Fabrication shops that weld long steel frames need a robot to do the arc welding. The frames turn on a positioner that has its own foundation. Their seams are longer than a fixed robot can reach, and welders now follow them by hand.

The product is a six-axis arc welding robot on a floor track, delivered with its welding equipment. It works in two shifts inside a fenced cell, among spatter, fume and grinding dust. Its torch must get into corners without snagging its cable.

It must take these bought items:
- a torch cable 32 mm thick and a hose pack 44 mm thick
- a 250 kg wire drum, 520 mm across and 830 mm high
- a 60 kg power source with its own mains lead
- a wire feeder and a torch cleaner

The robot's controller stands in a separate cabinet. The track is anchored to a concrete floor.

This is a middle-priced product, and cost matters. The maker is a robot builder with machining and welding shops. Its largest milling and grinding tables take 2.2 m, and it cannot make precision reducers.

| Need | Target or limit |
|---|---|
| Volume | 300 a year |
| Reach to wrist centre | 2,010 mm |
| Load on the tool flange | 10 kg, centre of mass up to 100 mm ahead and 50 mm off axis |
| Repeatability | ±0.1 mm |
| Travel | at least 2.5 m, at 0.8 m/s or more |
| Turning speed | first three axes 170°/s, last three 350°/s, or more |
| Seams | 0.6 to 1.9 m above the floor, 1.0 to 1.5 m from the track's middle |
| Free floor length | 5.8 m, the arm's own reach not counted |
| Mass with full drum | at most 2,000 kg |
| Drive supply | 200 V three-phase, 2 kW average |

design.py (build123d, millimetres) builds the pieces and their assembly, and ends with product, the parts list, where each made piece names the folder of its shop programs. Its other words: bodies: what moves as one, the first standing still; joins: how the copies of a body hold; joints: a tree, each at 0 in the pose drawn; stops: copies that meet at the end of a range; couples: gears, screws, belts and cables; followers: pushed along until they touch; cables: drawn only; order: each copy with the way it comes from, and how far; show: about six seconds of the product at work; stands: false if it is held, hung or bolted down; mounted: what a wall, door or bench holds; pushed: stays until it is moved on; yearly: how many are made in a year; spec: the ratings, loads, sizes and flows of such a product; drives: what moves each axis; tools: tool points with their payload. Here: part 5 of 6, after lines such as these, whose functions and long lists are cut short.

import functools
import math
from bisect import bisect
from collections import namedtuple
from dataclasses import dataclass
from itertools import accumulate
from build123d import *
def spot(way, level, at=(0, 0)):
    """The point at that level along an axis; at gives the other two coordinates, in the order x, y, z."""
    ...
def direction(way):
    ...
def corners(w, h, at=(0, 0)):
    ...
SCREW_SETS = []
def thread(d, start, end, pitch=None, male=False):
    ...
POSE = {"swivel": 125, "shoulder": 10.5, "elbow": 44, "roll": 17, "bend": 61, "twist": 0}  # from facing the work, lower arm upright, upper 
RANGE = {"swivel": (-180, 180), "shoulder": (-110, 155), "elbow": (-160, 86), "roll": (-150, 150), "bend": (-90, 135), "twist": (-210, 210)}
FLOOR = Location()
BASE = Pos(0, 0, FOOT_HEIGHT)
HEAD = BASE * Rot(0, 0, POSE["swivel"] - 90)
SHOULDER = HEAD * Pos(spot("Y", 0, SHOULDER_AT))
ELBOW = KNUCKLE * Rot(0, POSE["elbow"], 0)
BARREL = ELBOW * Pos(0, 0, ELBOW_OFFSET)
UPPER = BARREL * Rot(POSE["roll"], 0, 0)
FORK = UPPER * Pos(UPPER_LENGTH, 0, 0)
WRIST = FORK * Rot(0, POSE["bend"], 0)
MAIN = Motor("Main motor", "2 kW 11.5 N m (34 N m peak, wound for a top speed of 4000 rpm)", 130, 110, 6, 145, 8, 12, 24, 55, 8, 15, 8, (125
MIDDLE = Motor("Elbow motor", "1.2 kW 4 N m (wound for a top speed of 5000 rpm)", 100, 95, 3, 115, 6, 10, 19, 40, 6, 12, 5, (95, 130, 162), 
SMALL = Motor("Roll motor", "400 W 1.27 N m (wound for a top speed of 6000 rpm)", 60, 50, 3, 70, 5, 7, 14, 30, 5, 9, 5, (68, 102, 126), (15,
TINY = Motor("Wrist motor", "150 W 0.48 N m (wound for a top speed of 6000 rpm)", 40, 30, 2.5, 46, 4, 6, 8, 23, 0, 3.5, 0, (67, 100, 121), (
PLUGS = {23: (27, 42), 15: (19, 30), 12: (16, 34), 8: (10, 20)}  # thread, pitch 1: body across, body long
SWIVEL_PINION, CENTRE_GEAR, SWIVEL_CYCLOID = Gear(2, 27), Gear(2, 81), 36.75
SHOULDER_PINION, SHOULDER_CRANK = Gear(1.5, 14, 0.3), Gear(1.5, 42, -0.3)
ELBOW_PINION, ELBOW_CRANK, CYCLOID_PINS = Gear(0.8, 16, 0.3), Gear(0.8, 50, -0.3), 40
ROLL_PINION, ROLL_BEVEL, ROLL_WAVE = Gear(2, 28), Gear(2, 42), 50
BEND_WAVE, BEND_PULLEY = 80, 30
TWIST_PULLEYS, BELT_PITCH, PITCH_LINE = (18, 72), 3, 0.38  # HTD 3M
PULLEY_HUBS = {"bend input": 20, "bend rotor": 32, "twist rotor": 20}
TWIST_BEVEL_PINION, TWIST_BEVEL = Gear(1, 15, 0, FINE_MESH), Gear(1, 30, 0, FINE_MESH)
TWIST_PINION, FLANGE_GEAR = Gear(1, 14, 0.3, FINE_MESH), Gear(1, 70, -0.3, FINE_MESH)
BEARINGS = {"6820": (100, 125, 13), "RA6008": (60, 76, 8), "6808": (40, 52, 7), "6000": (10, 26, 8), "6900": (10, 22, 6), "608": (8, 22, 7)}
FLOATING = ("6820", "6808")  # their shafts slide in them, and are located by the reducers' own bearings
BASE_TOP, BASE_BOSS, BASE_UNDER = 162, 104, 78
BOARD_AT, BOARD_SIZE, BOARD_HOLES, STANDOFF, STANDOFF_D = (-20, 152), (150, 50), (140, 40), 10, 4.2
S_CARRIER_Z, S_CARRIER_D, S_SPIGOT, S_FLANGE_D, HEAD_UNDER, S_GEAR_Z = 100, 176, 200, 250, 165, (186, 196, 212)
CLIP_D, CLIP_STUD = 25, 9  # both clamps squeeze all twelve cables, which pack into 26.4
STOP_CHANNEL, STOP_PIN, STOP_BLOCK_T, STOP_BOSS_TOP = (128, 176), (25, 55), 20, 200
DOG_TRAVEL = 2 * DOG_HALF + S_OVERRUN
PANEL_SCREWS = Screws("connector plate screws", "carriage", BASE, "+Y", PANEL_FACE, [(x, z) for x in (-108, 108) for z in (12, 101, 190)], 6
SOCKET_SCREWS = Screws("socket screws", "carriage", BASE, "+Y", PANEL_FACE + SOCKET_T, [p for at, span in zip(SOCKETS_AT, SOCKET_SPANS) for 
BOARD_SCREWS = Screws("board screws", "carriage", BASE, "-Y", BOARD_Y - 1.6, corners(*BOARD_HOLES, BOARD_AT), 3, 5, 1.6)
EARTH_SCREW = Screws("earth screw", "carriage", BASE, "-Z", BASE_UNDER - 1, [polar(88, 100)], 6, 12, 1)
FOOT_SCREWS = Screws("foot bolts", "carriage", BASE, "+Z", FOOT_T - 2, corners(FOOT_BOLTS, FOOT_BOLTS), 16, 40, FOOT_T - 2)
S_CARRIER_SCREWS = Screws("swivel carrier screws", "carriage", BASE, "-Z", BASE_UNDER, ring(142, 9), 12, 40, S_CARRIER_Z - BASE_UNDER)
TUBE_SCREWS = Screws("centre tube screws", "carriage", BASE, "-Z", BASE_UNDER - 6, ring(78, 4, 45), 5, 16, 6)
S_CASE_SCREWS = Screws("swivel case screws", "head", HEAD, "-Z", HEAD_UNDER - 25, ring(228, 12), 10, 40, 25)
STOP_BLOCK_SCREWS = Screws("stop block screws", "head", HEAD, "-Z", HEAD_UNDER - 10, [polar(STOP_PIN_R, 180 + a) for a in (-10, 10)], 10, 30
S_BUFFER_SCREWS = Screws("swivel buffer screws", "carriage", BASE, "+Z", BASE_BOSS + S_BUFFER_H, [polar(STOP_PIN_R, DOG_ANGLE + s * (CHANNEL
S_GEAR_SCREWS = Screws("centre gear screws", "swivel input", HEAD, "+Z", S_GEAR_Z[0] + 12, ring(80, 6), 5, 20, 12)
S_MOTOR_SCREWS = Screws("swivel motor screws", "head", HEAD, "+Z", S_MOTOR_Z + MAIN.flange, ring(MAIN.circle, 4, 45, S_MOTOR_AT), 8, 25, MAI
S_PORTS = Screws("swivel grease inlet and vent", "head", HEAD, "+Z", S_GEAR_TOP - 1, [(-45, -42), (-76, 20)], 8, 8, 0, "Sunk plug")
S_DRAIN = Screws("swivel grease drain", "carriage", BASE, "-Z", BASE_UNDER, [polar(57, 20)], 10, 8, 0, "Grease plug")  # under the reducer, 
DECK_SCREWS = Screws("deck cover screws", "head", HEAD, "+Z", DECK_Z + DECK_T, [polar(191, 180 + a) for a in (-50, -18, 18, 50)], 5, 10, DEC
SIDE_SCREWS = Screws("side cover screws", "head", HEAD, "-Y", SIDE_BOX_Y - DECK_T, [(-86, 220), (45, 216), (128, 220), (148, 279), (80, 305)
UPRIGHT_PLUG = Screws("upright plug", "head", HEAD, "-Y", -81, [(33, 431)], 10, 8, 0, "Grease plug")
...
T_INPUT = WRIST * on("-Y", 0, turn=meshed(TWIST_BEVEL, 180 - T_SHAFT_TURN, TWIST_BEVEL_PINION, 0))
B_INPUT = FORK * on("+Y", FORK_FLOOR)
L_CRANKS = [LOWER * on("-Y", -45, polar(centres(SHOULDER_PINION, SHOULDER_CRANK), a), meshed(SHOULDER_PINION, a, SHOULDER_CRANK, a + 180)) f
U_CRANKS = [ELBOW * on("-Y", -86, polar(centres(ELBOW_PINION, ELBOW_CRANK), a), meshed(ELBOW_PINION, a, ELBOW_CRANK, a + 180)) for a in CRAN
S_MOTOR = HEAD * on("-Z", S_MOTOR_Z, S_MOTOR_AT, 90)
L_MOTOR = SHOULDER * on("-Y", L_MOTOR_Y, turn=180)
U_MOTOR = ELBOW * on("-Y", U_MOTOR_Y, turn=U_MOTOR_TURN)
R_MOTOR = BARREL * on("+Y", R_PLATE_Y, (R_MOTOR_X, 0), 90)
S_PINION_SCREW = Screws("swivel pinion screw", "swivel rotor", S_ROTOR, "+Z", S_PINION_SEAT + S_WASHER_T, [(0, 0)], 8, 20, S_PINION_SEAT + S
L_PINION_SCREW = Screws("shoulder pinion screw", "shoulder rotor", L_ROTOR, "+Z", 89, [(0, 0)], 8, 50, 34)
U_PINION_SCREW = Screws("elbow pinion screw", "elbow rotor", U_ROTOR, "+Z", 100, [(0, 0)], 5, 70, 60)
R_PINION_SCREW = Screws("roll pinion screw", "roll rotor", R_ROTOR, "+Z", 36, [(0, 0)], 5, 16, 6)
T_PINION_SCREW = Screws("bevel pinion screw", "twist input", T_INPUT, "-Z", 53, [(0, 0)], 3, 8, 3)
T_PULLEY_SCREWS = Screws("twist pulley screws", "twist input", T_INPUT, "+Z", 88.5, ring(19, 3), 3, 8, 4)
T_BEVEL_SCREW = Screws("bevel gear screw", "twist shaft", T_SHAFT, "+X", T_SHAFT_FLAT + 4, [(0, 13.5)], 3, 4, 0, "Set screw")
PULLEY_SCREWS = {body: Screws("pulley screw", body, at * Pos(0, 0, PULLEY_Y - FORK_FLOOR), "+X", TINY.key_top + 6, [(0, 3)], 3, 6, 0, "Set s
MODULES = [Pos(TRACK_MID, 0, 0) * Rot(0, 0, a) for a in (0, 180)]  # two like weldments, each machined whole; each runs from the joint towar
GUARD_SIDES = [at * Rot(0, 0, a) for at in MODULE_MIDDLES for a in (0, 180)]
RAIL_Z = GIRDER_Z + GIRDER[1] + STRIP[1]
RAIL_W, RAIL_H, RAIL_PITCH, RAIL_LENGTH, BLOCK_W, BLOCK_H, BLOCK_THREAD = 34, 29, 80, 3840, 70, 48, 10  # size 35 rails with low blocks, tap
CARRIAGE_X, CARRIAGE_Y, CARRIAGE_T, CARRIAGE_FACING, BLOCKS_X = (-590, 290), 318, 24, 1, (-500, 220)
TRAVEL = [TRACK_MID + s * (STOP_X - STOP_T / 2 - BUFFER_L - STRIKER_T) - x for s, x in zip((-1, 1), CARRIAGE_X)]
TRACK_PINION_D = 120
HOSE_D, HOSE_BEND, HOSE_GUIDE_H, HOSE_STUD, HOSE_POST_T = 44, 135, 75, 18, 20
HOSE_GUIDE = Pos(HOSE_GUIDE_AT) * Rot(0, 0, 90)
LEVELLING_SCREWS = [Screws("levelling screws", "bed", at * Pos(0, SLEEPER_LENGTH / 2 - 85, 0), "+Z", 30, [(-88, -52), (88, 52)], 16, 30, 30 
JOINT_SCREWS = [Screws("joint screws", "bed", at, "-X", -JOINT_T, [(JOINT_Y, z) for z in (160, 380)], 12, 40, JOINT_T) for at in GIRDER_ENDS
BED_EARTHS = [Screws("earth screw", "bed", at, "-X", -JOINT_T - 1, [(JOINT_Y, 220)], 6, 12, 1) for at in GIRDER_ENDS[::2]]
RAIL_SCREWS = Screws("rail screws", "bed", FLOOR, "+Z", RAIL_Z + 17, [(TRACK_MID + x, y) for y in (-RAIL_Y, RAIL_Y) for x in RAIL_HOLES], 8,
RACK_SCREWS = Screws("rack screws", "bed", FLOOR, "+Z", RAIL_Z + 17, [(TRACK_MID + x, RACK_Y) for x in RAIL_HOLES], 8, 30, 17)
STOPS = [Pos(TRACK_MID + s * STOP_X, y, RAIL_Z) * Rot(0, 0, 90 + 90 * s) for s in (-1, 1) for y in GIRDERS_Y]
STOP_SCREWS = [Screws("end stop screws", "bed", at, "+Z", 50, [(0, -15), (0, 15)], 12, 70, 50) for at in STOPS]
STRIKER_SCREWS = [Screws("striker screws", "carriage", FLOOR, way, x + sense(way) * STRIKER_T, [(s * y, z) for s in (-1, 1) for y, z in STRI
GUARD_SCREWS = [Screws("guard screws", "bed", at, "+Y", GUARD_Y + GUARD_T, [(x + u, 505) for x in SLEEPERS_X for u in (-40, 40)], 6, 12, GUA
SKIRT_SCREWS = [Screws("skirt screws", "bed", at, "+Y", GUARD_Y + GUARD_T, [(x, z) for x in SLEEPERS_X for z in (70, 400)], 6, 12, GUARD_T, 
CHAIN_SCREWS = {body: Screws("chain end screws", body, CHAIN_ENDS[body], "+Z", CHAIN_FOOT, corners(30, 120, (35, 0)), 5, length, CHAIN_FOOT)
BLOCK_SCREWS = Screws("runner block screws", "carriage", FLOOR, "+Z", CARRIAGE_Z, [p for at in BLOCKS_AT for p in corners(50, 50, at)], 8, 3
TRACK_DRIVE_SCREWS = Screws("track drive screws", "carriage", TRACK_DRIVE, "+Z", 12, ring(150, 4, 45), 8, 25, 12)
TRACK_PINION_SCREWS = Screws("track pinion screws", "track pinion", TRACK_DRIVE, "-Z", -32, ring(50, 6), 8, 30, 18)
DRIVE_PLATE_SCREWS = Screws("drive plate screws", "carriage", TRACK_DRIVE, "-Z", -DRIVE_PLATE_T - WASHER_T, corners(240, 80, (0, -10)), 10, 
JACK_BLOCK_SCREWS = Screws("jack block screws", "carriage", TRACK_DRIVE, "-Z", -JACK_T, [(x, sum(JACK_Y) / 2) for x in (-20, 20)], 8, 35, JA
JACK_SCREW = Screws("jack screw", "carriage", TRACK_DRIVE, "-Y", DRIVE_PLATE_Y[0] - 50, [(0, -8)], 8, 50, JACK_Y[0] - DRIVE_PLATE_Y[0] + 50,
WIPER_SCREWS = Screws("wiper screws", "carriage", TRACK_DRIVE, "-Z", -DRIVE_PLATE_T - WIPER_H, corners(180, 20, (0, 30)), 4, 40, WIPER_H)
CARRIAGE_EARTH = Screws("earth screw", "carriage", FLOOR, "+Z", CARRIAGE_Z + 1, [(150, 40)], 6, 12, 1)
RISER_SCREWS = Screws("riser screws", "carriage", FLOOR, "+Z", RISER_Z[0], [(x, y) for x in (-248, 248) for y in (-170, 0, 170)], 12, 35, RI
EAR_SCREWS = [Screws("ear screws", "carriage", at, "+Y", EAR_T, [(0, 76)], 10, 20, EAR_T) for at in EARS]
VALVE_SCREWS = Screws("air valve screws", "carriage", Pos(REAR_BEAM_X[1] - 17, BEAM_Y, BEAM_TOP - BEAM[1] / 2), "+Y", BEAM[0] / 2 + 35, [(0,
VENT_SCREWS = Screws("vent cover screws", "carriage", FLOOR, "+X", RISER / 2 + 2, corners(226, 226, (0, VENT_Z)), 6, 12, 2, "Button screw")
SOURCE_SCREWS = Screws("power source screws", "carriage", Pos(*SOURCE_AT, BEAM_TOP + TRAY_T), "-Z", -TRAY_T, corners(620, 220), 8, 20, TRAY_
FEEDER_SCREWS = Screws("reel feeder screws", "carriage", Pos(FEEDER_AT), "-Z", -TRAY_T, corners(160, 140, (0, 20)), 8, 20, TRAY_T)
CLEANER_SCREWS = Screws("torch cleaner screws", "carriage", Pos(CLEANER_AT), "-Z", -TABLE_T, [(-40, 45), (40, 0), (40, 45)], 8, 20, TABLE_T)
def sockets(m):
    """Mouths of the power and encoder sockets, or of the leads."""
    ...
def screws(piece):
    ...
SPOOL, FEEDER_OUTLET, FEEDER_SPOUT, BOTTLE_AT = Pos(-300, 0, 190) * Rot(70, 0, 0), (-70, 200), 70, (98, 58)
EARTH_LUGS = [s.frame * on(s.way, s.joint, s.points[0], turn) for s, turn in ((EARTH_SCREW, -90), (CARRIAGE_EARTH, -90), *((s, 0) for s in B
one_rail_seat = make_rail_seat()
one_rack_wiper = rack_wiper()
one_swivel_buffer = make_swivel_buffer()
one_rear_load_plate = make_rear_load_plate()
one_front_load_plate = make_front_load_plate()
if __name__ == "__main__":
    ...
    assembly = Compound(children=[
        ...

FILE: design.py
        *screws("Set screw M3x4"),  # Set screw M3x4
        *screws("Set screw M3x6"),  # Set screw M3x6
        *screws("Set screw M4x8"),  # Set screw M4x8
        *screws("Set screw M8x50"),  # Set screw M8x50
        *screws("Set screw M16x30"),  # Set screw M16x30
        *screws("Sunk plug M8x8"),  # Sunk plug M8x8
    ])

# ---------------------------------------------------------------- pieces

BLUE, DARK, RED, GREY = "#1f5cb8 paint", "#3a4049 paint", "#d23c30 plastic", "#3c3c40 plastic"
STEEL, SHAFT_STEEL, GEAR_STEEL, CASE_STEEL, IRON = "mild steel S235", "steel C45", "alloy steel 42CrMo4", "case-hardening steel 16MnCr5", "cast iron"
ALLOY, SHEET_ALLOY, CAST_ALLOY = "aluminium 6061-T6", "aluminium 5052-H32", "aluminium A356"
GUIDE = "linear ball guide size 35, rail 3840 with two runner blocks"
RACK_SET = "rack and pinion set, module 3, 40 teeth, hardened"
TRACK_MOTOR = "geared AC servomotor 200 V 1.3 kW 20:1, with 24 V brake, thermistor and absolute encoder"
# At 300 a year the reducers are ordered to drawing, as robot makers order them: catalogue gear sets and bearings, in cases with this arm's spigots and bolt circles
S_REDUCER = "hollow cycloidal reducer size 120C to order, 36.75:1 1176 N m, with main bearings for 3920 N m, seal, and an input sleeve in two bearings that meshes with its crank gears"
L_REDUCER = "cycloidal reducer size 125N to order, 121:1 1225 N m, with main bearings and seal"
U_REDUCER = "cycloidal reducer size 42N to order, 126:1 (125:1 at the case) 412 N m, with main bearings and seal"
R_REDUCER = "hollow strain wave reducer 50:1 55 N m, with crossed roller bearing and a 48 bore to order"
B_REDUCER = "flat strain wave reducer 80:1 24 N m, with crossed roller bearing"
POWER_CONNECTOR = "heavy-duty keyed modular connector size 24 B, 6 poles of 70 A, 3 of 40 A, 24 of 10 A and earth"
SIGNAL_CONNECTOR = "heavy-duty keyed connector size 16 B, 40 poles of 10 A and earth"
TORCH = "robot MIG torch 400 A 22 degrees, with pull drive and collision sensor"
WIRE_BOX = "wire buffer and hose pack junction 500 A"
SADDLE = "swivelling hose pack saddle 48, radius 135, with split trumpet and M12 stud"
WIRE_DRUM = "welding wire drum 250 kg with hood"
SOURCE = "MIG power source 400 A with cooler"
REEL_FEEDER = "unreeling wire feeder, four rolls, with spool cover"
CLEANER = "torch cleaning station with wire cutter"


def made(folder, material, finish):
    return {"folder": folder, "material": material, "finish": finish}


def bought(name, finish, grams, threads=()):
    return {"bought": name, "finish": finish, "grams": grams, **({"threads": list(threads)} if threads else {})}


def rubber(name, grams):
    return {**bought(name, "black rubber", grams), "material": "rubber NBR"}


def bearing(name, grams=0):
    kind = "sealed ball bearing {} C3" if name in FLOATING else "crossed roller bearing {}"
    return bought((kind + " ({} x {} x {})").format(name, *BEARINGS[name]), "steel", grams) if grams else {"bought": f"BEARING {name}"}


def pulley_piece(body, teeth, grams):
    return bought(f"aluminium toothed pulley HTD 3M, {teeth} teeth, bore 8, hub {PULLEY_HUBS[body]}", "aluminium", grams, [thread(3, (PULLEY_HUBS[body] / 2, 0, 3), (TINY.key_top, 0, 3))])


def motor_piece(m, k):
    """Stator, rotor, brake or encoder of a motor."""
    shaft_end = [thread(m.tap, (0, 0, m.shaft_l), (0, 0, m.shaft_l - 2.5 * m.tap))] if m.tap else []
    mouths = [thread(d, at.position, (at * Pos(0, 0, -8)).position, 1) for at, d in zip(sockets(m), m.plugs)]
    oil_seal = "" if m is TINY else "oil seal on the shaft, "  # keeps the gearing's grease from brake and encoder; the wrist's belt rooms are dry
    return bought(f"AC servomotor 200 V {m.rating}, with {oil_seal}24 V brake and absolute encoder", ("black paint", "steel", "#2c2c30 paint", "black plastic")[k], m.grams[k], ([], shaft_end, mouths, [])[k])


def clip_piece(d, grams, stand="a post"):
    return bought(f"rubber-lined cable clamp {d} on {stand} with M6 stud", "zinc steel", grams, [thread(6, (0, 0, 0), (0, 0, -CLIP_STUD), male=True)])


def plug_piece(d, use, grams):
    return bought(f"keyed circular plug M{d}, {use}", "black plastic", grams, [thread(d, (0, 0, 0), (0, 0, -6), 1, male=True)])


def screw_piece(s):
    if s.head.endswith("plug"):
        name, grams = ("screw plug M10 with sealing collar", 9) if s.head == "Grease plug" else ("taper screw plug M8", 2.5)
        return bought(name, "blackened steel", grams, [thread(s.size, (0, 0, 0), (0, 0, -s.length), male=True)])
    standard = {"Button screw": "ISO7380", "Cover screw": "ISO7380", "Set screw": "ISO4026"}.get(s.head, "ISO4762")
    return {"bought": f"{standard} M{s.size}x{s.length}", **({"finish": BLUE} if s.head in ("Hub screw", "Cover screw") else {})}


def copies(name, count, first=1):
    return [f"{name}-{first + k}" for k in range(count)]


PIECES = {
    "Girder": made("girder", STEEL, DARK),
    "Sleeper": made("sleeper", STEEL, DARK),
    "Sole plate": made("sole_plate", STEEL, DARK),
    "Sleeper cap": made("sleeper_cap", STEEL, DARK),
    "Joint plate": made("joint_plate", STEEL, DARK),
    "Rail seat": made("rail_seat", STEEL, DARK),
    "Rail": bought(GUIDE, "steel", 24000),
    "Rack": bought(RACK_SET, "blackened steel", 23000),
    "End stop": made("end_stop", STEEL, DARK),
    "Buffer": bought("cellular polyurethane buffer 63 x 63, 250 J, with M10 stud", "black rubber", 190, [thread(10, (0, 0, 0), (0, 0, -20), male=True)]),
    "Chain trough": made("chain_trough", STEEL, DARK),
    "Chain end": bought("end link with strain relief comb, of an energy chain 150 x 38 inside, radius 150, 2000 long", "black plastic", 260),
    "Guard": made("guard", STEEL, DARK),
    "Skirt": made("skirt", STEEL, DARK),
    "Runner block": bought(GUIDE, "steel", 1500, [thread(8, (*p, BLOCK_H), (*p, BLOCK_H - BLOCK_THREAD)) for p in corners(50, 50)]),
    "Carriage plate": made("carriage_plate", STEEL, DARK),
    "Striker plate": made("striker_plate", STEEL, DARK),
    "Drive plate": made("drive_plate", STEEL, DARK),
    "Washer": {"bought": "ISO7089 M10"},
    "Jack block": made("jack_block", STEEL, DARK),
    "Pinion guard": made("pinion_guard", STEEL, DARK),
    "Rack wiper": bought("rack lubricator, module 3: oiled felt in a steel case with a filling nipple", "zinc steel", 110),
    "Track drive": bought(TRACK_MOTOR, "black paint", 14500),
    "Track drive output": bought(TRACK_MOTOR, "steel", 3500, TRACK_PINION_SCREWS.threads()),
    "Track pinion": bought(RACK_SET, "blackened steel", 2100),
    "Riser foot": made("riser_foot", STEEL, DARK),
    "Riser side": made("riser_side", STEEL, DARK),
    "Riser back": made("riser_back", STEEL, DARK),
    "Riser end": made("riser_end", STEEL, DARK),
    "Riser hatch wall": made("riser_hatch_wall", STEEL, DARK),
    "Riser top": made("riser_top", STEEL, DARK),
    "Port grommet": rubber("oval cable grommet NBR 130 x 50", 20),
    "Earth lug": bought("ring terminal M6 for 6 mm2, protective earth", "zinc steel", 3),
    "Vent cover": made("vent_cover", STEEL, DARK),
    "Beam ear": made("beam_ear", STEEL, DARK),
    "Front beam": made("front_beam", STEEL, DARK),
    "Rear beam": made("rear_beam", STEEL, DARK),
    "Cross beam": made("cross_beam", STEEL, DARK),
    "Post": made("post", STEEL, DARK),
    "Mast": made("mast", STEEL, DARK),
    "Jib": made("jib", STEEL, DARK),
    "Hose post": made("hose_post", STEEL, DARK),
    "Hose clip foot": bought(SADDLE, "zinc steel", 110, [thread(12, (0, 0, 0), (0, 0, -HOSE_STUD), male=True)]),
    "Hose clip": bought(SADDLE, "black plastic", 170),
    "Drum tray": made("drum_tray", STEEL, DARK),
    "Drum lug": made("drum_lug", STEEL, DARK),
    "Source tray": made("source_tray", STEEL, DARK),
    "Feeder shelf": made("feeder_shelf", STEEL, DARK),
    "Cleaner bracket": made("cleaner_bracket", STEEL, DARK),
    "Cleaner table": made("cleaner_table", STEEL, DARK),
    "Base": made("base", IRON, BLUE),
    "Foot dowel": {"bought": "ISO2338 12x24"},
    "Stop dog": made("stop_dog", STEEL, "zinc steel"),
    "Swivel buffer": made("swivel_buffer", "TPU", "#1f5cb8 plastic"),
    "Stop block": made("stop_block", STEEL, "zinc steel"),
    "Stop pin": {"bought": "ISO2338 {}x{}".format(*STOP_PIN)},
    "Centre tube": made("centre_tube", SHAFT_STEEL, "steel"),
    "Tube O-ring": rubber("O-ring NBR 64 x 3", 2),
    "Tube bush": rubber("edge protecting bush NBR 52 x 58.4 x 16", 10),
    "Base clip": clip_piece(CLIP_D, 70),
    "Harness bush": rubber("split cable bush NBR 47 x 59.5 x 30, strain relief", 40),
    "Connector gasket": made("connector_gasket", "rubber NBR", "black rubber"),
    "Connector plate": made("connector_plate", STEEL, BLUE),
    "Standoff": bought("blind self-clinching standoff M3 x 10", "zinc steel", 1, [thread(3, (0, 0, STANDOFF), (0, 0, STANDOFF / 2))]),
    "Battery board": made("battery_board", "FR4", "green plastic"),
    "Base power socket": bought(POWER_CONNECTOR, "aluminium", 280),
    "Base power plug": bought(POWER_CONNECTOR, "aluminium", 400),
    "Base socket": bought(SIGNAL_CONNECTOR, "aluminium", 190),
    "Base plug": bought(SIGNAL_CONNECTOR, "aluminium", 280),
    "Swivel reducer carrier": bought(S_REDUCER, "steel", 9800, S_CARRIER_SCREWS.threads()),
    "Swivel reducer case": bought(S_REDUCER, "blackened steel", 8000),
    "Swivel reducer input": bought(S_REDUCER, "steel", 1700, S_GEAR_SCREWS.threads()),
    "Swivel O-ring": rubber("O-ring NBR 195 x 3", 5),
    "Centre gear": made("centre_gear", GEAR_STEEL, "steel"),
    "Turning head": made("turning_head", IRON, BLUE),
    "Swivel seal": rubber("radial shaft seal NBR 64 x 80 x 8", 18),
    "Main motor stator": motor_piece(MAIN, 0),
    "Main motor rotor": motor_piece(MAIN, 1),
    "Main motor brake": motor_piece(MAIN, 2),
    "Main motor encoder": motor_piece(MAIN, 3),
    "Swivel pinion": made("swivel_pinion", CASE_STEEL, "steel"),
    "Pinion washer": made("pinion_washer", SHAFT_STEEL, "steel"),
    "Harness clip": clip_piece(CLIP_D, 95, "an arm and a post"),
    "Deck cover": made("deck_cover", STEEL, BLUE),
    "Harness hood": made("harness_hood", STEEL, BLUE),
    "Side cover": made("side_cover", STEEL, BLUE),
    "Blanking plug": {**rubber("blanking plug NBR 14", 2), "finish": BLUE},
    "Shoulder reducer case": bought(L_REDUCER, "blackened steel", 6000),
    "Shoulder reducer carrier": bought(L_REDUCER, "steel", 6700, HUB_SCREWS.threads()),
    "Shoulder reducer crank": bought(L_REDUCER, "steel", 420),
    "Shoulder O-ring": rubber("O-ring NBR 177 x 3", 5),
    "Shoulder pinion": made("shoulder_pinion", CASE_STEEL, "steel"),
    "Stop pad": made("stop_pad", "TPU", "#1f5cb8 plastic"),
    "Stop cap": {**bought("polyurethane bumper cap 56 x 40, 95 Shore A", "#1f5cb8 plastic", 70), "material": "TPU"},
    "Lower arm": made("lower_arm", "ductile iron", BLUE),
    "Wire unit plate": made("wire_unit_plate", STEEL, DARK),
    "Elbow reducer case": bought(U_REDUCER, "blackened steel", 2700),
    "Elbow reducer carrier": bought(U_REDUCER, "steel", 3200, U_CARRIER_SCREWS.threads()),
    "Elbow reducer crank": bought(U_REDUCER, "steel", 130),
    "Elbow O-ring": rubber("O-ring NBR 125 x 3", 4),
    "Elbow housing": made("elbow_housing", CAST_ALLOY, BLUE),
    "Elbow clamp ring": made("elbow_clamp_ring", SHAFT_STEEL, "steel"),
    "Coupling clip": clip_piece(PLUGS[COUPLING_D][0], 60),
    "Coupling socket": bought("keyed circular cable socket M23, 26 poles, 250 V 7 A", "black plastic", 70, [thread(COUPLING_D, (0, 0, 0), (0, 0, 8), 1)]),
    "Coupling plug": plug_piece(COUPLING_D, "26 poles, 250 V 7 A", 70),
    "Elbow cover": made("elbow_cover", CAST_ALLOY, BLUE),
    "Grommet": rubber("split push-in cable grommet NBR 36", 9),
    "Elbow motor stator": motor_piece(MIDDLE, 0),
    "Elbow motor rotor": motor_piece(MIDDLE, 1),
    "Elbow motor brake": motor_piece(MIDDLE, 2),
    "Elbow motor encoder": motor_piece(MIDDLE, 3),
    "Elbow pinion": made("elbow_pinion", CASE_STEEL, "steel"),
    "Roll reducer case": bought(R_REDUCER, "blackened steel", 950),
    "Roll flexspline": bought(R_REDUCER, "steel", 520, R_OUTPUT_SCREWS.threads()),
    "Roll wave generator": bought(R_REDUCER, "steel", 600, R_BEVEL_SCREWS.threads()),
    "Roll bevel gear": bought("ground bevel gear, module 2, 42 teeth, 58 HRC", "steel", 310),
    "Roll bevel pinion": bought("ground bevel gear, module 2, 28 teeth, 58 HRC", "steel", 240),
    "Roll gear case": made("roll_gear_case", ALLOY, BLUE),
    "Roll motor plate": made("roll_motor_plate", ALLOY, BLUE),
    "Roll motor stator": motor_piece(SMALL, 0),
    "Roll motor rotor": motor_piece(SMALL, 1),
    "Roll motor brake": motor_piece(SMALL, 2),
    "Roll motor encoder": motor_piece(SMALL, 3),
    "Liner seal": rubber("radial shaft seal NBR 46 x 58 x 7", 12),
    "Roll seal": rubber("radial shaft seal NBR 105 x 125 x 10", 60),
    "Roll bearing outer": bearing("6820", 190),
    "Roll bearing inner": bearing("6820", 120),
    "Roll shaft": made("roll_shaft", SHAFT_STEEL, BLUE),
    "Liner": made("liner", SHAFT_STEEL, "steel"),
    "Lead bush": rubber("split cable bush NBR 8 x 20.7 x 16, strain relief", 6),
    "Upper arm": made("upper_arm", CAST_ALLOY, BLUE),
    "Rear load plate": made("rear_load_plate", SHAFT_STEEL, BLUE),
    "Front load plate": made("front_load_plate", SHAFT_STEEL, "zinc steel"),
    "Guide tube": made("guide_tube", ALLOY, "aluminium"),
    "Guide tube bush": rubber("sealing bush NBR 46 x 52 x 12", 7),
    "Cable tie": {**bought("cable tie 200 x 4.8", "black plastic", 1), "material": "PA6"},
    "Arm dowel": {"bought": "ISO2338 6x16"},
    "Twin socket": bought("twin socket on a wrist motor's leads: M12 power, M8 encoder", "black plastic", 20, [thread(d, spot("X", -TWIN_T / 2, at), spot("X", 8 - TWIN_T / 2, at), 1) for d, at in TWIN_MOUTHS.items()]),
    "Arm cover": made("arm_cover", SHEET_ALLOY, BLUE),
    "Centring ring": made("centring_ring", ALLOY, "aluminium"),
    "Fork": made("fork", CAST_ALLOY, BLUE),
    "Prong gasket": made("prong_gasket", "rubber NBR", "black rubber"),
    "Left prong cover": made("left_prong_cover", SHEET_ALLOY, BLUE),
    "Right prong cover": made("right_prong_cover", SHEET_ALLOY, BLUE),
    "Wrist motor plate": made("wrist_motor_plate", STEEL, "zinc steel"),
    "Wrist motor stator": motor_piece(TINY, 0),
    "Wrist motor rotor": motor_piece(TINY, 1),
    "Wrist motor brake": motor_piece(TINY, 2),
    "Wrist motor encoder": motor_piece(TINY, 3),
    "Bend pulley": pulley_piece("bend input", BEND_PULLEY, 22),
    "Bend motor pulley": pulley_piece("bend rotor", BEND_PULLEY, 26),
    "Bend belt": rubber("toothed belt HTD 732-3M-9", 18),
    "Bend reducer case": bought(B_REDUCER, "blackened steel", 380),
    "Bend flexspline": bought(B_REDUCER, "steel", 180, B_OUTPUT_SCREWS.threads()),
    "Bend clamp ring": made("bend_clamp_ring", SHAFT_STEEL, "steel"),
    "Bend wave generator": bought(B_REDUCER, "steel", 100),
    "Twist motor pulley": pulley_piece("twist rotor", TWIST_PULLEYS[0], 8),
    "Twist belt": rubber("toothed belt HTD 657-3M-9", 16),
    "Twist pulley": bought("aluminium toothed pulley HTD 3M, 72 teeth, webbed, bored and drilled to order", "aluminium", 54),
    "Bevel shaft": made("bevel_shaft", GEAR_STEEL, "steel"),
    "Twist bevel pinion": bought("ground bevel gear, module 1, 15 teeth, 58 HRC, D bore", "steel", 8),
    "Pinion shim": bought("shim washer 6 x 12 x 0.3", "steel", 0.2),
    "Gear shim": bought("shim washer 8 x 10 x 0.3", "steel", 0.06),
    "Flange shim": bought("shim washer 60 x 65 x 0.3", "steel", 1.1),
    "Flange ring": bought("spiral retaining ring (circlip) for a shaft of 60, light series", "steel", 8),
    "Trunnion": made("trunnion", SHAFT_STEEL, "steel"),
    "Bevel shaft seal": rubber("radial shaft seal NBR 10 x 17 x 3", 1),
    "Bevel shaft bearing outer": bearing("6000"),
    "Bevel shaft bearing inner": bearing("6000"),
    "Small bearing outer": bearing("6900"),
    "Small bearing inner": bearing("6900"),
    "Trunnion bearing outer": bearing("6808", 19),
    "Trunnion bearing inner": bearing("6808", 13),
    "Wrist body": made("wrist_body", CAST_ALLOY, BLUE),
    "Wrist cap": made("wrist_cap", ALLOY, BLUE),
    "Sealing cap": rubber("sealing end cap NBR 42 x 4", 8),
    "Twist bevel gear": bought("ground bevel gear, module 1, 30 teeth, 58 HRC, D bore", "steel", 22, [thread(3, spot("X", 7.5, T_BEVEL_SCREW.points[0]), spot("X", T_SHAFT_FLAT, T_BEVEL_SCREW.points[0]))]),
    "Twist shaft": made("twist_shaft", CASE_STEEL, "steel"),
    "Twist shaft bearing outer": bearing("608"),
    "Twist shaft bearing inner": bearing("608"),
    "Bearing spacer": made("bearing_spacer", SHAFT_STEEL, "steel"),
    "Flange bearing outer": bearing("RA6008", 52),
    "Flange bearing inner": bearing("RA6008", 38),
    "Flange seal": rubber("radial shaft seal NBR 60 x 72 x 8", 15),
    "Tool flange": made("tool_flange", GEAR_STEEL, "steel"),
    "Tool dowel": {"bought": "ISO2338 4x10"},
    "Torch adapter": made("torch_adapter", ALLOY, "dark grey paint"),
    "Power plug": plug_piece(23, "power and brake, 6 poles, 630 V 30 A steady", 75),
    "Encoder plug": plug_piece(12, "encoder, 8 poles", 20),
    "Roll power plug": plug_piece(15, "power and brake, 6 poles, 630 V 14 A", 28),
    "Wrist power plug": plug_piece(12, "M-coded, power and brake, 6 poles, 630 V 8 A", 20),
    "Small plug": plug_piece(8, "encoder, 6 poles, 30 V 1.5 A", 6),
    "Collision sensor": bought(TORCH, "#4a4548 plastic", 650),
    "Torch drive": bought(TORCH, RED, 900),
    "Torch neck": bought(TORCH, "chrome", 330),
    "Gas nozzle": bought(TORCH, "copper", 110),
    "Wire unit case": bought(WIRE_BOX, RED, 2600),
    "Wire unit lid": bought(WIRE_BOX, "#d3aaa6 plastic", 350),
    "Wire unit frame": bought(WIRE_BOX, GREY, 1300),
    "Drum": bought(WIRE_DRUM, "#c08a52 paint", 6000),
    "Drum wire": bought(WIRE_DRUM, "copper", 250000),
    "Drum rim": bought(WIRE_DRUM, "zinc steel", 900),
    "Drum top rim": bought(WIRE_DRUM, "zinc steel", 1000),
    "Drum hood": bought(WIRE_DRUM, "clear", 1300),
    "Drum strap": {**bought("lashing strap 25 mm", "black plastic", 120), "material": "fabric"},
    "Power source case": bought(SOURCE, "#232326 paint", 56000, SOURCE_SCREWS.threads()),
    "Power source frame": bought(SOURCE, RED, 4000),
    "Reel feeder frame": bought(REEL_FEEDER, GREY, 5300, FEEDER_SCREWS.threads()),
    "Reel feeder case": bought(REEL_FEEDER, RED, 5800),
    "Reel feeder window": bought(REEL_FEEDER, "#6b6558 plastic", 200),
    "Cleaner case": bought(CLEANER, "#173f94 paint", 9000, CLEANER_SCREWS.threads()),
    "Cleaner works": bought(CLEANER, "aluminium", 4000, [thread(14, (*BOTTLE_AT, 272), (*BOTTLE_AT, 278), 1)]),
    "Cleaner bottle": bought(CLEANER, "#c5ccd0 plastic", 700, [thread(14, (0, 0, 266), (0, 0, 278), 1, male=True)]),
    "Air valve": bought("3/2 solenoid air valve G1/8, 24 V, with push-in fittings", "brass", 350),

    **{s.piece: screw_piece(s) for s in SCREW_SETS},
}

BODIES = {
    "bed": [*copies("Girder", 4), *copies("Sleeper", 4), *copies("Sole plate", 8), *copies("Sleeper cap", 8), *copies("Joint plate", 4), *copies("Foot dowel", 4, 3), *copies("Rail seat", 4),
        *copies("Rail", 2), "Rack-1", *copies("End stop", 4), *copies("Buffer", 8), *copies("Chain trough", 2), "Chain end-1", *copies("Guard", 4), *copies("Skirt", 4), *copies("Earth lug", 2, 3)],
    "carriage": [*copies("Runner block", 4), "Carriage plate-1", *copies("Striker plate", 4), "Chain end-2", "Drive plate-1", *copies("Washer", 4), "Jack block-1", "Pinion guard-1", *copies("Rack wiper", 2), "Track drive-1",
        "Riser foot-1", "Riser side-1", "Riser back-1", "Riser end-1", "Riser hatch wall-1", "Riser top-1", *copies("Port grommet", 2), *copies("Earth lug", 2), "Vent cover-1",
        *copies("Beam ear", 8), "Front beam-1", "Rear beam-1", *copies("Cross beam", 4), "Post-1", "Mast-1", "Jib-1", "Drum tray-1", *copies("Drum lug", 4), "Source tray-1", "Feeder shelf-1",
        *copies("Cleaner bracket", 2), "Cleaner table-1", "Air valve-1", "Base-1", *copies("Foot dowel", 2), "Centre tube-1", "Tube O-ring-1", *copies("Tube bush", 2), "Base clip-1", *copies("Swivel buffer", 2),
        "Connector gasket-1", "Connector plate-1", *copies("Standoff", 4), "Battery board-1", "Base power socket-1", "Base power plug-1", "Base socket-1", "Base plug-1",
        "Swivel reducer carrier-1", "Drum-1", "Drum wire-1", "Drum rim-1", "Drum top rim-1", "Drum hood-1", "Drum strap-1", "Power source case-1", "Power source frame-1",
        "Reel feeder frame-1", "Reel feeder case-1", "Reel feeder window-1", "Cleaner case-1", "Cleaner works-1", "Cleaner bottle-1", "Hose post-1", "Hose clip foot-1"],
    "track pinion": ["Track drive output-1", "Track pinion-1"],
    "swivel dog": ["Stop dog-1"],
    "hose guide": ["Hose clip-1"],
    "lower arm": ["Harness bush-1", "Shoulder reducer carrier-1", "Lower arm-1", "Wire unit plate-1", "Elbow reducer case-1", "Elbow O-ring-1", "Wire unit case-1", "Wire unit lid-1",
        "Wire unit frame-1"],
    "head": ["Swivel reducer case-1", "Swivel O-ring-1", "Turning head-1", "Swivel seal-1", "Main motor stator-1", "Main motor stator-2", "Main motor brake-1", "Main motor brake-2",
        "Main motor encoder-1", "Main motor encoder-2", "Harness clip-1", "Deck cover-1", "Harness hood-1", "Side cover-1", "Shoulder reducer case-1", "Shoulder O-ring-1",
        "Stop block-1", "Stop pin-1", "Stop pad-1", "Blanking plug-1", *copies("Power plug", 2), *copies("Encoder plug", 2)],
    "swivel input": ["Swivel reducer input-1", "Centre gear-1"],
    "swivel rotor": ["Main motor rotor-1", "Swivel pinion-1", "Pinion washer-1"],
    "shoulder rotor": ["Main motor rotor-2", "Shoulder pinion-1"],
    "shoulder crank 1": ["Shoulder reducer crank-1"],
    "shoulder crank 2": ["Shoulder reducer crank-2"],
    "shoulder crank 3": ["Shoulder reducer crank-3"],
    "elbow": ["Stop cap-1", "Elbow reducer carrier-1", "Elbow housing-1", "Elbow cover-1", "Grommet-1", "Elbow motor stator-1", "Elbow motor brake-1", "Elbow motor encoder-1",
        "Roll reducer case-1", "Roll gear case-1", "Roll motor plate-1", "Roll motor stator-1", "Roll motor brake-1", "Roll motor encoder-1", "Liner seal-1", "Roll seal-1",
        "Roll bearing outer-1", "Power plug-3", "Encoder plug-3", "Roll power plug-1", "Small plug-1", "Elbow clamp ring-1", "Arm dowel-3", "Coupling clip-1", "Coupling socket-1", "Coupling plug-1"],
    "elbow crank 1": ["Elbow reducer crank-1"],
    "elbow crank 2": ["Elbow reducer crank-2"],
    "elbow crank 3": ["Elbow reducer crank-3"],
    "elbow rotor": ["Elbow motor rotor-1", "Elbow pinion-1"],
    "upper arm": ["Roll flexspline-1", "Roll bearing inner-1", "Roll shaft-1", "Liner-1", *copies("Lead bush", 2), "Upper arm-1", *copies("Arm dowel", 2), *copies("Arm cover", 2), "Centring ring-1",
        *copies("Rear load plate", 4), *copies("Front load plate", 2), "Guide tube-1", "Guide tube bush-1", "Cable tie-1",
        "Fork-1", *copies("Prong gasket", 2), "Left prong cover-1", "Right prong cover-1", *copies("Wrist motor plate", 2), *copies("Wrist motor stator", 2), *copies("Wrist motor brake", 2),
        *copies("Wrist motor encoder", 2), "Bend belt-1", "Bend reducer case-1", "Twist belt-1", "Trunnion-1", "Bevel shaft seal-1", "Bevel shaft bearing outer-1", "Small bearing outer-1", "Trunnion bearing inner-1",
        *copies("Twin socket", 2), *copies("Wrist power plug", 2), *copies("Small plug", 2, 2)],
    "roll input": ["Roll wave generator-1", "Roll bevel gear-1"],
    "roll rotor": ["Roll bevel pinion-1", "Roll motor rotor-1", "Pinion shim-1"],
    "bend rotor": ["Wrist motor rotor-1", "Bend motor pulley-1"],
    "twist rotor": ["Wrist motor rotor-2", "Twist motor pulley-1"],
    "bend input": ["Bend pulley-1", "Bend wave generator-1"],
    "wrist": ["Bend flexspline-1", "Bend clamp ring-1", "Trunnion bearing outer-1", "Wrist body-1", "Wrist cap-1", "Tool dowel-2", "Sealing cap-1", "Twist shaft bearing outer-1",
        "Small bearing outer-2", "Bearing spacer-1", "Liner seal-2", "Flange bearing outer-1", "Flange seal-1"],
    "twist input": ["Twist pulley-1", "Bevel shaft-1", "Twist bevel pinion-1", "Pinion shim-2", "Bevel shaft bearing inner-1", "Small bearing inner-1"],
    "twist shaft": ["Gear shim-1", "Twist bevel gear-1", "Twist shaft-1", "Twist shaft bearing inner-1", "Small bearing inner-2"],
    "flange": ["Flange bearing inner-1", "Flange shim-1", "Flange ring-1", "Tool flange-1", "Tool dowel-1", "Torch adapter-1", "Collision sensor-1", "Torch drive-1", "Torch neck-1",
        "Gas nozzle-1"],
}

JOINS = [
    *[[f"Sleeper-{k // 2 + 1}", f"{piece}-{k + 1}", "weld"] for piece in ("Sole plate", "Sleeper cap") for k in range(8)],  # all welds are MAG fillets
    *[[sleeper, girder, "weld"] for first in (1, 3) for sleeper in copies("Sleeper", 2, first) for girder in copies("Girder", 2, first)],
    *[[f"Girder-{k}", f"{piece}-{k}", "weld"] for piece in ("Rail seat", "Joint plate") for k in (1, 2, 3, 4)],
    *[[ear, beam, "weld"] for beam, first in (("Front beam-1", 1), ("Rear beam-1", 5)) for ear in copies("Beam ear", 4, first)],
    *[[f"Riser {wall}-1", f"Riser {plate}-1", "weld"] for wall in ("side", "back", "end", "hatch wall") for plate in ("foot", "top")],
    *[[f"Riser {a}-1", f"Riser {b}-1", "weld"] for a in ("side", "back") for b in ("end", "hatch wall")],
    *[["Front beam-1", other, "weld"] for other in ("Riser side-1", "Post-1", *copies("Cross beam", 2))],
    *[["Rear beam-1", other, "weld"] for other in ("Riser back-1", "Mast-1", "Hose post-1", *copies("Cross beam", 4), *copies("Cleaner bracket", 2))],
    *[[f"Cross beam-{k}", "Drum tray-1" if k < 3 else "Source tray-1", "weld"] for k in (1, 2, 3, 4)],
    *[[bracket, "Cleaner table-1", "weld"] for bracket in copies("Cleaner bracket", 2)],
    *[[f"Sleeper-{k + 1}", f"Chain trough-{k // 2 + 1}", "weld"] for k in range(4)], *[[lug, "Drum tray-1", "weld"] for lug in copies("Drum lug", 4)],
    ["Harness bush-1", "Lower arm-1", "clamp"], ["Coupling socket-1", "Coupling clip-1", "clamp"], ["Flange ring-1", "Tool flange-1", "snap"],
    ["Pinion guard-1", "Drive plate-1", "weld"], ["Mast-1", "Jib-1", "weld"], ["Jib-1", "Feeder shelf-1", "weld"], ["Deck cover-1", "Harness hood-1", "weld"],
    *[[rim, "Drum-1", "crimp"] for rim in ("Drum rim-1", "Drum top rim-1")], ["Drum wire-1", "Drum-1", "rests"], ["Drum hood-1", "Drum top rim-1", "rests"],
    ["Drum rim-1", "Drum tray-1", "rests"], ["Drum strap-1", "Drum-1", "tie"], ["Drum strap-1", "Post-1", "tie"], ["Cable tie-1", "Guide tube-1", "tie"],
    *[[a, b, "press"] for b, pressed in {
        "Joint plate-1": copies("Foot dowel", 2, 3),
        "Joint plate-2": copies("Foot dowel", 2, 5),
        "Riser top-1": copies("Foot dowel", 2),
        "Riser back-1": ["Port grommet-1"],
        "Riser end-1": ["Port grommet-2"],
        "Centre tube-1": copies("Tube bush", 2),
        "Base-1": ["Tube O-ring-1"],
        "Connector plate-1": copies("Standoff", 4),  # clinched
        "Turning head-1": ["Swivel seal-1", "Stop pin-1"],
        "Side cover-1": ["Blanking plug-1"],
        "Elbow reducer carrier-1": ["Arm dowel-3"],
        "Elbow housing-1": ["Grommet-1", "Roll bearing outer-1", "Roll seal-1"],
        "Roll gear case-1": ["Liner seal-1"],
        "Roll shaft-1": ["Liner-1", *copies("Lead bush", 2), "Arm dowel-1"],
        "Fork-1": ["Arm dowel-2", "Guide tube bush-1"],
        "Guide tube bush-1": ["Guide tube-1"],
        "Trunnion-1": ["Bevel shaft seal-1"],
        "Bevel shaft-1": ["Bevel shaft bearing inner-1", "Small bearing inner-1"],
        "Twist shaft-1": ["Twist shaft bearing inner-1", "Small bearing inner-2"],
        "Wrist body-1": ["Trunnion bearing outer-1", "Liner seal-2", "Sealing cap-1", "Tool dowel-2"],
        "Wrist cap-1": ["Flange seal-1"],
        "Tool flange-1": ["Flange bearing inner-1", "Tool dowel-1"],
    }.items() for a in pressed],
]

# ---------------------------------------------------------------- joints and drives


def point(frame, p):
    return [round(v, 4) for v in (frame * Pos(*p)).position]


def heading(frame, way):
    v = direction(way) if isinstance(way, str) else Vector(*way).normalized()
    return [round(c, 7) for c in (frame * Pos(v)).position - frame.position]


def hinge(name, parent, body, frame, way="+Z"):
    joint = {"name": name, "type": "hinge", "on": parent, "moves": body, "at": point(frame, (0, 0, 0)), "axis": heading(frame, way)}
    return {**joint, "range": [end - POSE[name] for end in RANGE[name]]} if name in RANGE else joint


def shaft(name, parent, frame, way="+Z"):
    return hinge(name, parent, name, frame, way)


def geared(follows, drive, ratio, a, b, **more):
    return {"follows": follows, "drive": drive, "ratio": ratio, "between": [a, b], **more}


FACING_THE_WORK = {"elbow": -108 - POSE["elbow"], "swivel": -POSE["swivel"]}
JOINTS = [
    {"name": "track", "type": "slide", "on": "bed", "moves": "carriage", "at": [0, 0, RAIL_Z + 16], "axis": [1, 0, 0], "range": TRAVEL},
    shaft("track pinion", "carriage", TRACK_PINION_SCREWS.frame),
    hinge("swivel", "carriage", "head", HEAD * Pos(0, 0, HEAD_UNDER)),
    {**shaft("swivel dog", "carriage", BASE * Pos(0, 0, BASE_BOSS + 10)), "range": [-DOG_TRAVEL, DOG_TRAVEL]},
    {**shaft("hose guide", "carriage", HOSE_GUIDE), "holds_by": "load"},
    shaft("swivel input", "head", HEAD * Pos(0, 0, HEAD_UNDER)),
    shaft("swivel rotor", "head", S_ROTOR),
    {**hinge("shoulder", "head", "lower arm", SHOULDER, "+Y"), "after": FACING_THE_WORK},
    *[shaft(f"shoulder crank {k + 1}", "lower arm", at) for k, at in enumerate(L_CRANKS)],
    shaft("shoulder rotor", "head", L_ROTOR),
    hinge("elbow", "lower arm", "elbow", ELBOW, "+Y"),
    *[shaft(f"elbow crank {k + 1}", "elbow", at) for k, at in enumerate(U_CRANKS)],
    shaft("elbow rotor", "elbow", U_ROTOR),
    hinge("roll", "elbow", "upper arm", BARREL * Pos(R_BEARING_X, 0, 0), "+X"),
    shaft("roll input", "elbow", BARREL * Pos(R_SEAT_X, 0, 0), "+X"),
    shaft("roll rotor", "elbow", R_ROTOR),
    hinge("bend", "upper arm", "wrist", FORK, "+Y"),
    shaft("bend input", "upper arm", B_INPUT),
    shaft("bend rotor", "upper arm", MOTOR_SEATS["+Y"]),
    {**hinge("twist", "wrist", "flange", WRIST * Pos(WRIST_FACE, 0, 0), "+X"), "after": FACING_THE_WORK},
    shaft("twist shaft", "wrist", T_SHAFT * Pos(0, 0, T_SHAFT_BEARINGS[1])),
    shaft("twist input", "wrist", T_INPUT * Pos(0, 0, TRUNNION_BEARINGS[1])),
    shaft("twist rotor", "upper arm", MOTOR_SEATS["-Y"]),
]

COUPLES = [
    geared("track pinion", "track", 360 / (math.pi * TRACK_PINION_D), "Track pinion-1", "Rack-1", unit=True),
    geared("swivel input", "swivel", -SWIVEL_CYCLOID, "Swivel reducer input-1", "Swivel reducer carrier-1", unit=True),
    geared("swivel rotor", "swivel input", CENTRE_GEAR.teeth / SWIVEL_PINION.teeth, "Swivel pinion-1", "Centre gear-1"),
    *[geared(f"shoulder crank {k}", "shoulder", CYCLOID_PINS, f"Shoulder reducer crank-{k}", "Shoulder reducer carrier-1", unit=True) for k in (1, 2, 3)],
    geared("shoulder rotor", "shoulder crank 1", -SHOULDER_CRANK.teeth / SHOULDER_PINION.teeth - 1 / CYCLOID_PINS, "Shoulder pinion-1", "Shoulder reducer crank-1", planet=True),
    *[geared(f"elbow crank {k}", "elbow", CYCLOID_PINS, f"Elbow reducer crank-{k}", "Elbow reducer carrier-1", unit=True) for k in (1, 2, 3)],
    geared("elbow rotor", "elbow crank 1", -ELBOW_CRANK.teeth / ELBOW_PINION.teeth, "Elbow pinion-1", "Elbow reducer crank-1"),
    geared("roll input", "roll", -ROLL_WAVE, "Roll wave generator-1", "Roll flexspline-1", unit=True),
    geared("roll rotor", "roll input", ROLL_BEVEL.teeth / ROLL_PINION.teeth, "Roll bevel pinion-1", "Roll bevel gear-1"),
    geared("bend input", "bend", -BEND_WAVE, "Bend wave generator-1", "Bend flexspline-1", unit=True),
    {"follows": "bend rotor", "drive": "bend input", "between": ["Bend motor pulley-1", "Bend pulley-1"], "belt": "Bend belt-1"},
    geared("twist shaft", "twist", -FLANGE_GEAR.teeth / TWIST_PINION.teeth, "Twist shaft-1", "Tool flange-1"),
    geared("twist input", "twist shaft", -TWIST_BEVEL.teeth / TWIST_BEVEL_PINION.teeth, "Twist bevel pinion-1", "Twist bevel gear-1"),
    {"follows": "twist rotor", "drive": "twist input", "between": ["Twist motor pulley-1", "Twist pulley-1"], "belt": "Twist belt-1"},  # the rotor also makes four turns to one of the bend
]

# Torques: the motor's times the ratio and 0.8, or the reducer's rating where that is less. The twist's amplifier is set to the peak that its teeth bear, and the shoulder's to the one that the swivel's bearings bear: 32 A in driving but, as friction helps, 20 A in braking.
# Top speeds are for short moves: 3,620 rpm at the swivel's motor and 3,830 at the shoulder's.
DRIVES = [{"joint": joint, "by": [f"{motor} stator-{k}", f"{motor} rotor-{k}"], "rated": rated, "peak": peak, "speed": speed, "brake": True, **({"with": "bend"} if joint == "twist" else {})}
          for joint, motor, k, rated, peak, speed in (("swivel", MAIN.name, 1, 980, 2450, 197), ("shoulder", MAIN.name, 2, 1110, 2500, 190), ("elbow", MIDDLE.name, 1, 400, 1020, 210),
                                                      ("roll", SMALL.name, 1, 55, 140, 410), ("bend", TINY.name, 1, 24, 51, 410), ("twist", TINY.name, 2, 15, 20, 610))]
DRIVES.append({"joint": "track", "by": ["Track drive-1", "Track drive output-1"], "rated": 2200, "peak": 6000, "speed": 900, "brake": True})

# ---------------------------------------------------------------- order of assembly


def put(names, frame=None, way="+Z", travel=60):
    names = [n if n[-1].isdigit() or n[0] == "@" else f"{n}-1" for n in ([names] if isinstance(names, str) else names)]
    return {"put": names, **({} if frame is None else {"from": heading(frame, way), "travel": travel})}


def moves(frame, *legs):
    return [list((frame * Pos(*leg)).position - frame.position) for leg in legs]


def drive_in(s):
    return put(s.copies, s.frame, s.way, s.length + 4)


def slip_in(s, outward=lambda p: p):
    """Screws under an overhang come in from the side first."""
    return [{"put": [c], "path": moves(s.frame, direction(s.way) * (s.length + 4), spot(s.way, 0, outward(p)).normalized() * 120)} for c, p in zip(s.copies, s.points)]


def aside(name, steps, frame, way, travel):
    return [{"group": name, "steps": steps}, put(f"@{name}", frame, way, travel)]


def motor(m, k=1):
    return [f"{m.name} {part}-{k}" for part in ("stator", "rotor", "brake", "encoder")]


def rings(name, k=1):
    return [f"{name} outer-{k}", f"{name} inner-{k}"]


def plugged(m, frame, *names):
    return [put(name, frame * at, "+Z", 8) for name, at in zip(names, sockets(m))]


def laid(name, how="wound", k=1):  # belts are slipped on and rubber rings are stretched or folded into place
    return {"put": [f"{name}-{k}"], "in_place": how}


def unit(name):
    return [c for body in BODIES.values() for c in body if PIECES[c.rpartition("-")[0]].get("bought") == name]


def wrist_motor(way, k, body, pulley):
    """Its leads go ahead of it, through the fork's root to the right window of the upper arm, before the guide tube is in."""
    seat = MOTOR_SEATS[way]
    return [*aside(body, [put(f"Wrist motor plate-{k}"), put(motor(TINY, k), seat, "-Z", 30), drive_in(WRIST_MOTOR_SCREWS[way]), put(pulley, seat, "+Z", 25), drive_in(PULLEY_SCREWS[body])], seat, "+Z", 140),
            drive_in(PLATE_SCREWS[way]), put(f"Twin socket-{k}", UPPER, "-Y"), drive_in(TWIN_SCREWS[k - 1])]


def module(k):
    """One half of the bed, as it is welded."""
    at, two, four = MODULES[k], lambda name: copies(name, 2, 2 * k + 1), lambda name: copies(name, 4, 4 * k + 1)
    return [put(four("Sole plate")), put(two("Sleeper"), at), put(four("Sleeper cap")[::2], at, "+Y"), put(four("Sleeper cap")[1::2], at, "-Y"),
            put(f"Chain trough-{k + 1}", at), put(two("Girder"), at), put(two("Joint plate"), at, "+X"), put(two("Rail seat"), at)]


def screw_down_rails():
    """The runner blocks are pushed along for the screws under them."""
    s = RAIL_SCREWS
    covered = [c for c, (x, _) in zip(s.copies, s.points) if any(abs(x - block) < RAIL_PITCH for block in BLOCKS_X)]
    return [{**drive_in(s), "put": [c for c in s.copies if c not in covered]},
            {**drive_in(s), "put": covered, "aside": {c: [3 * RAIL_PITCH, 0, 0] for c in copies("Runner block", 4)}}]


ORDER = [
    # the track
    *module(0), put(copies("Foot dowel", 4, 3), FLOOR, "+X"), *aside("second module", module(1), FLOOR, "+X", 60), *map(drive_in, JOINT_SCREWS), *map(drive_in, LEVELLING_SCREWS),
    *[put(f"Earth lug-{k + 3}", s.frame, s.way, 20) for k, s in enumerate(BED_EARTHS)], *map(drive_in, BED_EARTHS), put("Chain end-1", FLOOR), drive_in(CHAIN_SCREWS["bed"]),
    put(unit(GUIDE), FLOOR), *screw_down_rails(), put("Rack", FLOOR), drive_in(RACK_SCREWS),
    put(copies("End stop", 4), FLOOR), *map(drive_in, STOP_SCREWS), *[put(copies("Buffer", 2, 2 * k + 1), at, "+X") for k, at in enumerate(STOPS)],
    *aside("carriage", [
        put("Carriage plate"), put("Chain end-2", FLOOR, "-Z"), drive_in(CHAIN_SCREWS["carriage"]),
        *[put(copies("Striker plate", 2, 2 * k + 1), FLOOR, s.way) for k, s in enumerate(STRIKER_SCREWS)], *map(drive_in, STRIKER_SCREWS),
        *aside("track drive", [put("Drive plate"), put("Pinion guard", FLOOR, "-Z"), put(unit(TRACK_MOTOR), FLOOR), drive_in(TRACK_DRIVE_SCREWS), put("Track pinion", FLOOR, "-Z"), drive_in(TRACK_PINION_SCREWS),
                               put(copies("Rack wiper", 2), FLOOR, "-Z"), drive_in(WIPER_SCREWS)], FLOOR, "-Z", 340),
        put([*copies("Washer", 4), "Jack block"], FLOOR, "-Z"), drive_in(DRIVE_PLATE_SCREWS), drive_in(JACK_BLOCK_SCREWS), drive_in(JACK_SCREW)], FLOOR, "+Z", 120),
    drive_in(BLOCK_SCREWS), put("Earth lug-2", FLOOR), drive_in(CARRIAGE_EARTH),
    # the riser's box is welded, and faced top and bottom, before its beams go on
    *aside("riser", [put("Riser foot"), put(["Riser end", "Riser hatch wall"], FLOOR), put("Riser side", FLOOR, "-Y"), put("Riser back", FLOOR, "+Y"), put("Riser top", FLOOR),
                     put(copies("Beam ear", 4), FLOOR, "-Y"), put(copies("Beam ear", 4, 5), FLOOR, "+Y"), *map(drive_in, EAR_SCREWS), put("Front beam", FLOOR, "-Y"), put("Rear beam", FLOOR, "+Y"), put(copies("Cross beam", 4), FLOOR),
                     put("Drum tray", FLOOR, "+Z", 150), put(copies("Drum lug", 4), FLOOR, "+Z", 150), put(["Post", "Mast", *copies("Cleaner bracket", 2)], FLOOR),
                     put(["Source tray", "Jib", "Cleaner table"], FLOOR), put("Feeder shelf", FLOOR), put("Hose post", FLOOR, "+Y")], FLOOR, "+Z", 400),
    drive_in(RISER_SCREWS), laid("Port grommet", "opened"), laid("Port grommet", "opened", 2), put("Vent cover", FLOOR, "+X"), drive_in(VENT_SCREWS), put(copies("Foot dowel", 2), FLOOR),
    *[put([f"Guard-{k + 1}", f"Skirt-{k + 1}"], at, "+Y", 260) for k, at in enumerate(GUARD_SIDES)], *map(drive_in, GUARD_SCREWS + SKIRT_SCREWS),
    # base and swivel, on a stand that is open below
    *aside("swivel", [
        put("Turning head"), drive_in(S_PORTS), drive_in(UPRIGHT_PLUG), {"put": ["Harness clip-1"], "path": moves(HEAD, (0, 0, 70), (-300, 0, 0))}, put(["Swivel seal", "Stop pin"], HEAD, "-Z", 80),
        put("Stop block", HEAD, "-Z"), drive_in(STOP_BLOCK_SCREWS),
        *aside("swivel reducer", [put(unit(S_REDUCER)), laid("Swivel O-ring", "opened"), put("Centre gear", HEAD), drive_in(S_GEAR_SCREWS)], HEAD, "-Z", 120), drive_in(S_CASE_SCREWS),
        *aside("base", [put("Base"), put(["Tube O-ring", "Stop dog", *copies("Swivel buffer", 2)], BASE, "+Z", 120), drive_in(S_BUFFER_SCREWS)], BASE, "-Z", 150), drive_in(S_CARRIER_SCREWS), drive_in(S_DRAIN),
        *aside("centre tube", [put("Centre tube"), put("Tube bush-1", BASE, "-Z"), put("Tube bush-2", BASE)], BASE, "-Z", 260), drive_in(TUBE_SCREWS), put("Connector gasket", BASE, "+Y"),
        # the arm's harness comes wired to the connector plate: it is drawn through tunnel and centre tube, then looped, clamped and earthed from below
        *aside("connector plate", [put("Connector plate"), put(copies("Standoff", 4), BASE, "+Y"), put("Battery board", BASE, "-Y"), drive_in(BOARD_SCREWS),
                                   put(unit(POWER_CONNECTOR), BASE, "+Y"), put(unit(SIGNAL_CONNECTOR), BASE, "+Y"), drive_in(SOCKET_SCREWS)], BASE, "+Y", 60),
        drive_in(PANEL_SCREWS), put("Base clip", BASE, "-Z", 20), put("Earth lug", BASE, "-Z", 20), drive_in(EARTH_SCREW)], FLOOR, "+Z", 100),
    *slip_in(FOOT_SCREWS),
    {"group": "swivel motor", "steps": [put(motor(MAIN)), put("Swivel pinion", S_ROTOR), put("Pinion washer", S_ROTOR), drive_in(S_PINION_SCREW), *plugged(MAIN, S_MOTOR, "Power plug-1", "Encoder plug-1")]},
    {"put": ["@swivel motor"], "path": moves(HEAD, (0, 0, 100), (-400, 0, 0))}, drive_in(S_MOTOR_SCREWS),
    # shoulder and lower arm
    *aside("shoulder reducer", [put(unit(L_REDUCER)), laid("Shoulder O-ring", "opened")], HEAD, "-Y", 200), drive_in(L_CASE_SCREWS),
    *aside("shoulder motor", [put(motor(MAIN, 2)), put("Shoulder pinion", L_ROTOR), drive_in(L_PINION_SCREW)], HEAD, "+Y", 300), drive_in(L_MOTOR_SCREWS), drive_in(L_VENT),
    *plugged(MAIN, L_MOTOR, "Power plug-2", "Encoder plug-2"),
    put("Stop pad", HEAD, "-Y"), drive_in(L_PAD_SCREWS), put("Lower arm", HEAD, "-Y", 200), drive_in(HUB_SCREWS), drive_in(L_INLET),

    # elbow and roll; the carrier's dowel is pressed on the bench, with an anvil between the crank gears
    *aside("elbow reducer", [put(unit(U_REDUCER)), put("Arm dowel-3", HEAD, "+Y"), laid("Elbow O-ring", "opened")], HEAD, "+Y", 100), drive_in(U_CASE_SCREWS), drive_in(U_INLET),
    *aside("elbow", [
        put("Elbow housing"), put("Stop cap", ELBOW, "-Y"), drive_in(U_PAD_SCREW), drive_in(NECK_PLUG), drive_in(U_VENT),
        put(rings("Roll bearing"), BARREL, "+X"), put("Roll seal", BARREL, "+X"), put(unit(R_REDUCER), BARREL, "-X", 80), drive_in(R_REDUCER_SCREWS), put("Roll bevel gear", BARREL, "-X"), drive_in(R_BEVEL_SCREWS),
        # on the bench the wrist harness's four small plugs go through the roll shaft, and it is wound round the shaft; its large plug is fetched out through the cable box
        *aside("roll shaft", [put("Roll shaft"), put("Liner", BARREL, "-X"), put(["Arm dowel-1", *copies("Lead bush", 2)], BARREL, "+X")], BARREL, "+X", 260), drive_in(R_OUTPUT_SCREWS),
        put("Roll gear case", BARREL, "-X", 100), drive_in(R_CASE_SCREWS), put("Liner seal", BARREL, "-X"), *map(drive_in, R_PORTS),
        *aside("roll motor", [put("Roll motor plate"), put(motor(SMALL), R_ROTOR, "-Z"), drive_in(R_MOTOR_SCREWS), put("Pinion shim", R_ROTOR), put("Roll bevel pinion", R_ROTOR), drive_in(R_PINION_SCREW)], BARREL, "-Y", 120),
        drive_in(R_PLATE_SCREWS), *plugged(SMALL, R_MOTOR, "Roll power plug", "Small plug")], HEAD, "+Y", 150),
    put("Elbow clamp ring", HEAD, "+Y", 100), drive_in(U_CARRIER_SCREWS),
    *aside("elbow motor", [put(motor(MIDDLE)), put("Elbow pinion", U_ROTOR), drive_in(U_PINION_SCREW)], HEAD, "+Y", 200), drive_in(U_MOTOR_SCREWS), *plugged(MIDDLE, U_MOTOR, "Power plug-3", "Encoder plug-3"),
    # the arm's harness is led up the lower arm, through the elbow cover's spout, to both motors and to the coupling
    put("Grommet", ELBOW, "+Y"), put("Coupling clip", ELBOW, "-Y", 100),
    *[{"put": [name], "path": moves(ELBOW, (0, 0, z), (0, -100, 0))} for name, z in (("Coupling socket-1", 21), ("Coupling plug-1", -8))],
    # upper arm, fork and wrist
    *aside("upper arm", [
        put("Fork"), put("Guide tube bush", FORK, "-X", 110), put("Arm dowel-2", FORK, "-X"), put("Centring ring", FORK, "-X"), put("Upper arm", FORK, "-X"),
        *[put(f"Front load plate-{k + 1}", FORK, way) for k, way in enumerate(SIDES)], *slip_in(FORK_SCREWS, lambda p: (p[0], 0)),
        *wrist_motor("+Y", 1, "bend rotor", "Bend motor pulley"), *wrist_motor("-Y", 2, "twist rotor", "Twist motor pulley"),
        put("Guide tube", FORK, "-X", GUIDE_TUBE_L + 10), laid("Cable tie", "tied")], FORK, "+X", 30),
    *[put(copies("Rear load plate", 2, 2 * k + 1), FORK, way) for k, way in enumerate(SIDES)], *slip_in(ARM_SCREWS),
    *[{"put": [f"Wrist power plug-{k}", f"Small plug-{k + 1}"], "path": moves(UPPER, (-8, 0, 0), (0, -60, 0))} for k in (1, 2)],
    *aside("wrist", [put("Wrist body"), drive_in(T_PORT), drive_in(T_VENT), put(["Liner seal-2", "Tool dowel-2"], WRIST, "+X"), put(rings("Trunnion bearing"), WRIST, "-Y")], FORK, "+X", 120),
    *aside("bend reducer", [put(unit(B_REDUCER)), put("Bend pulley-1", B_INPUT), drive_in(PULLEY_SCREWS["bend input"])], FORK, "+Y", 80), drive_in(B_CASE_SCREWS),
    put("Bend clamp ring", FORK, "-Y", 140), drive_in(B_OUTPUT_SCREWS),  # straight through the right cheek, while it is empty
    put("Sealing cap", FORK, "-Y", 90),
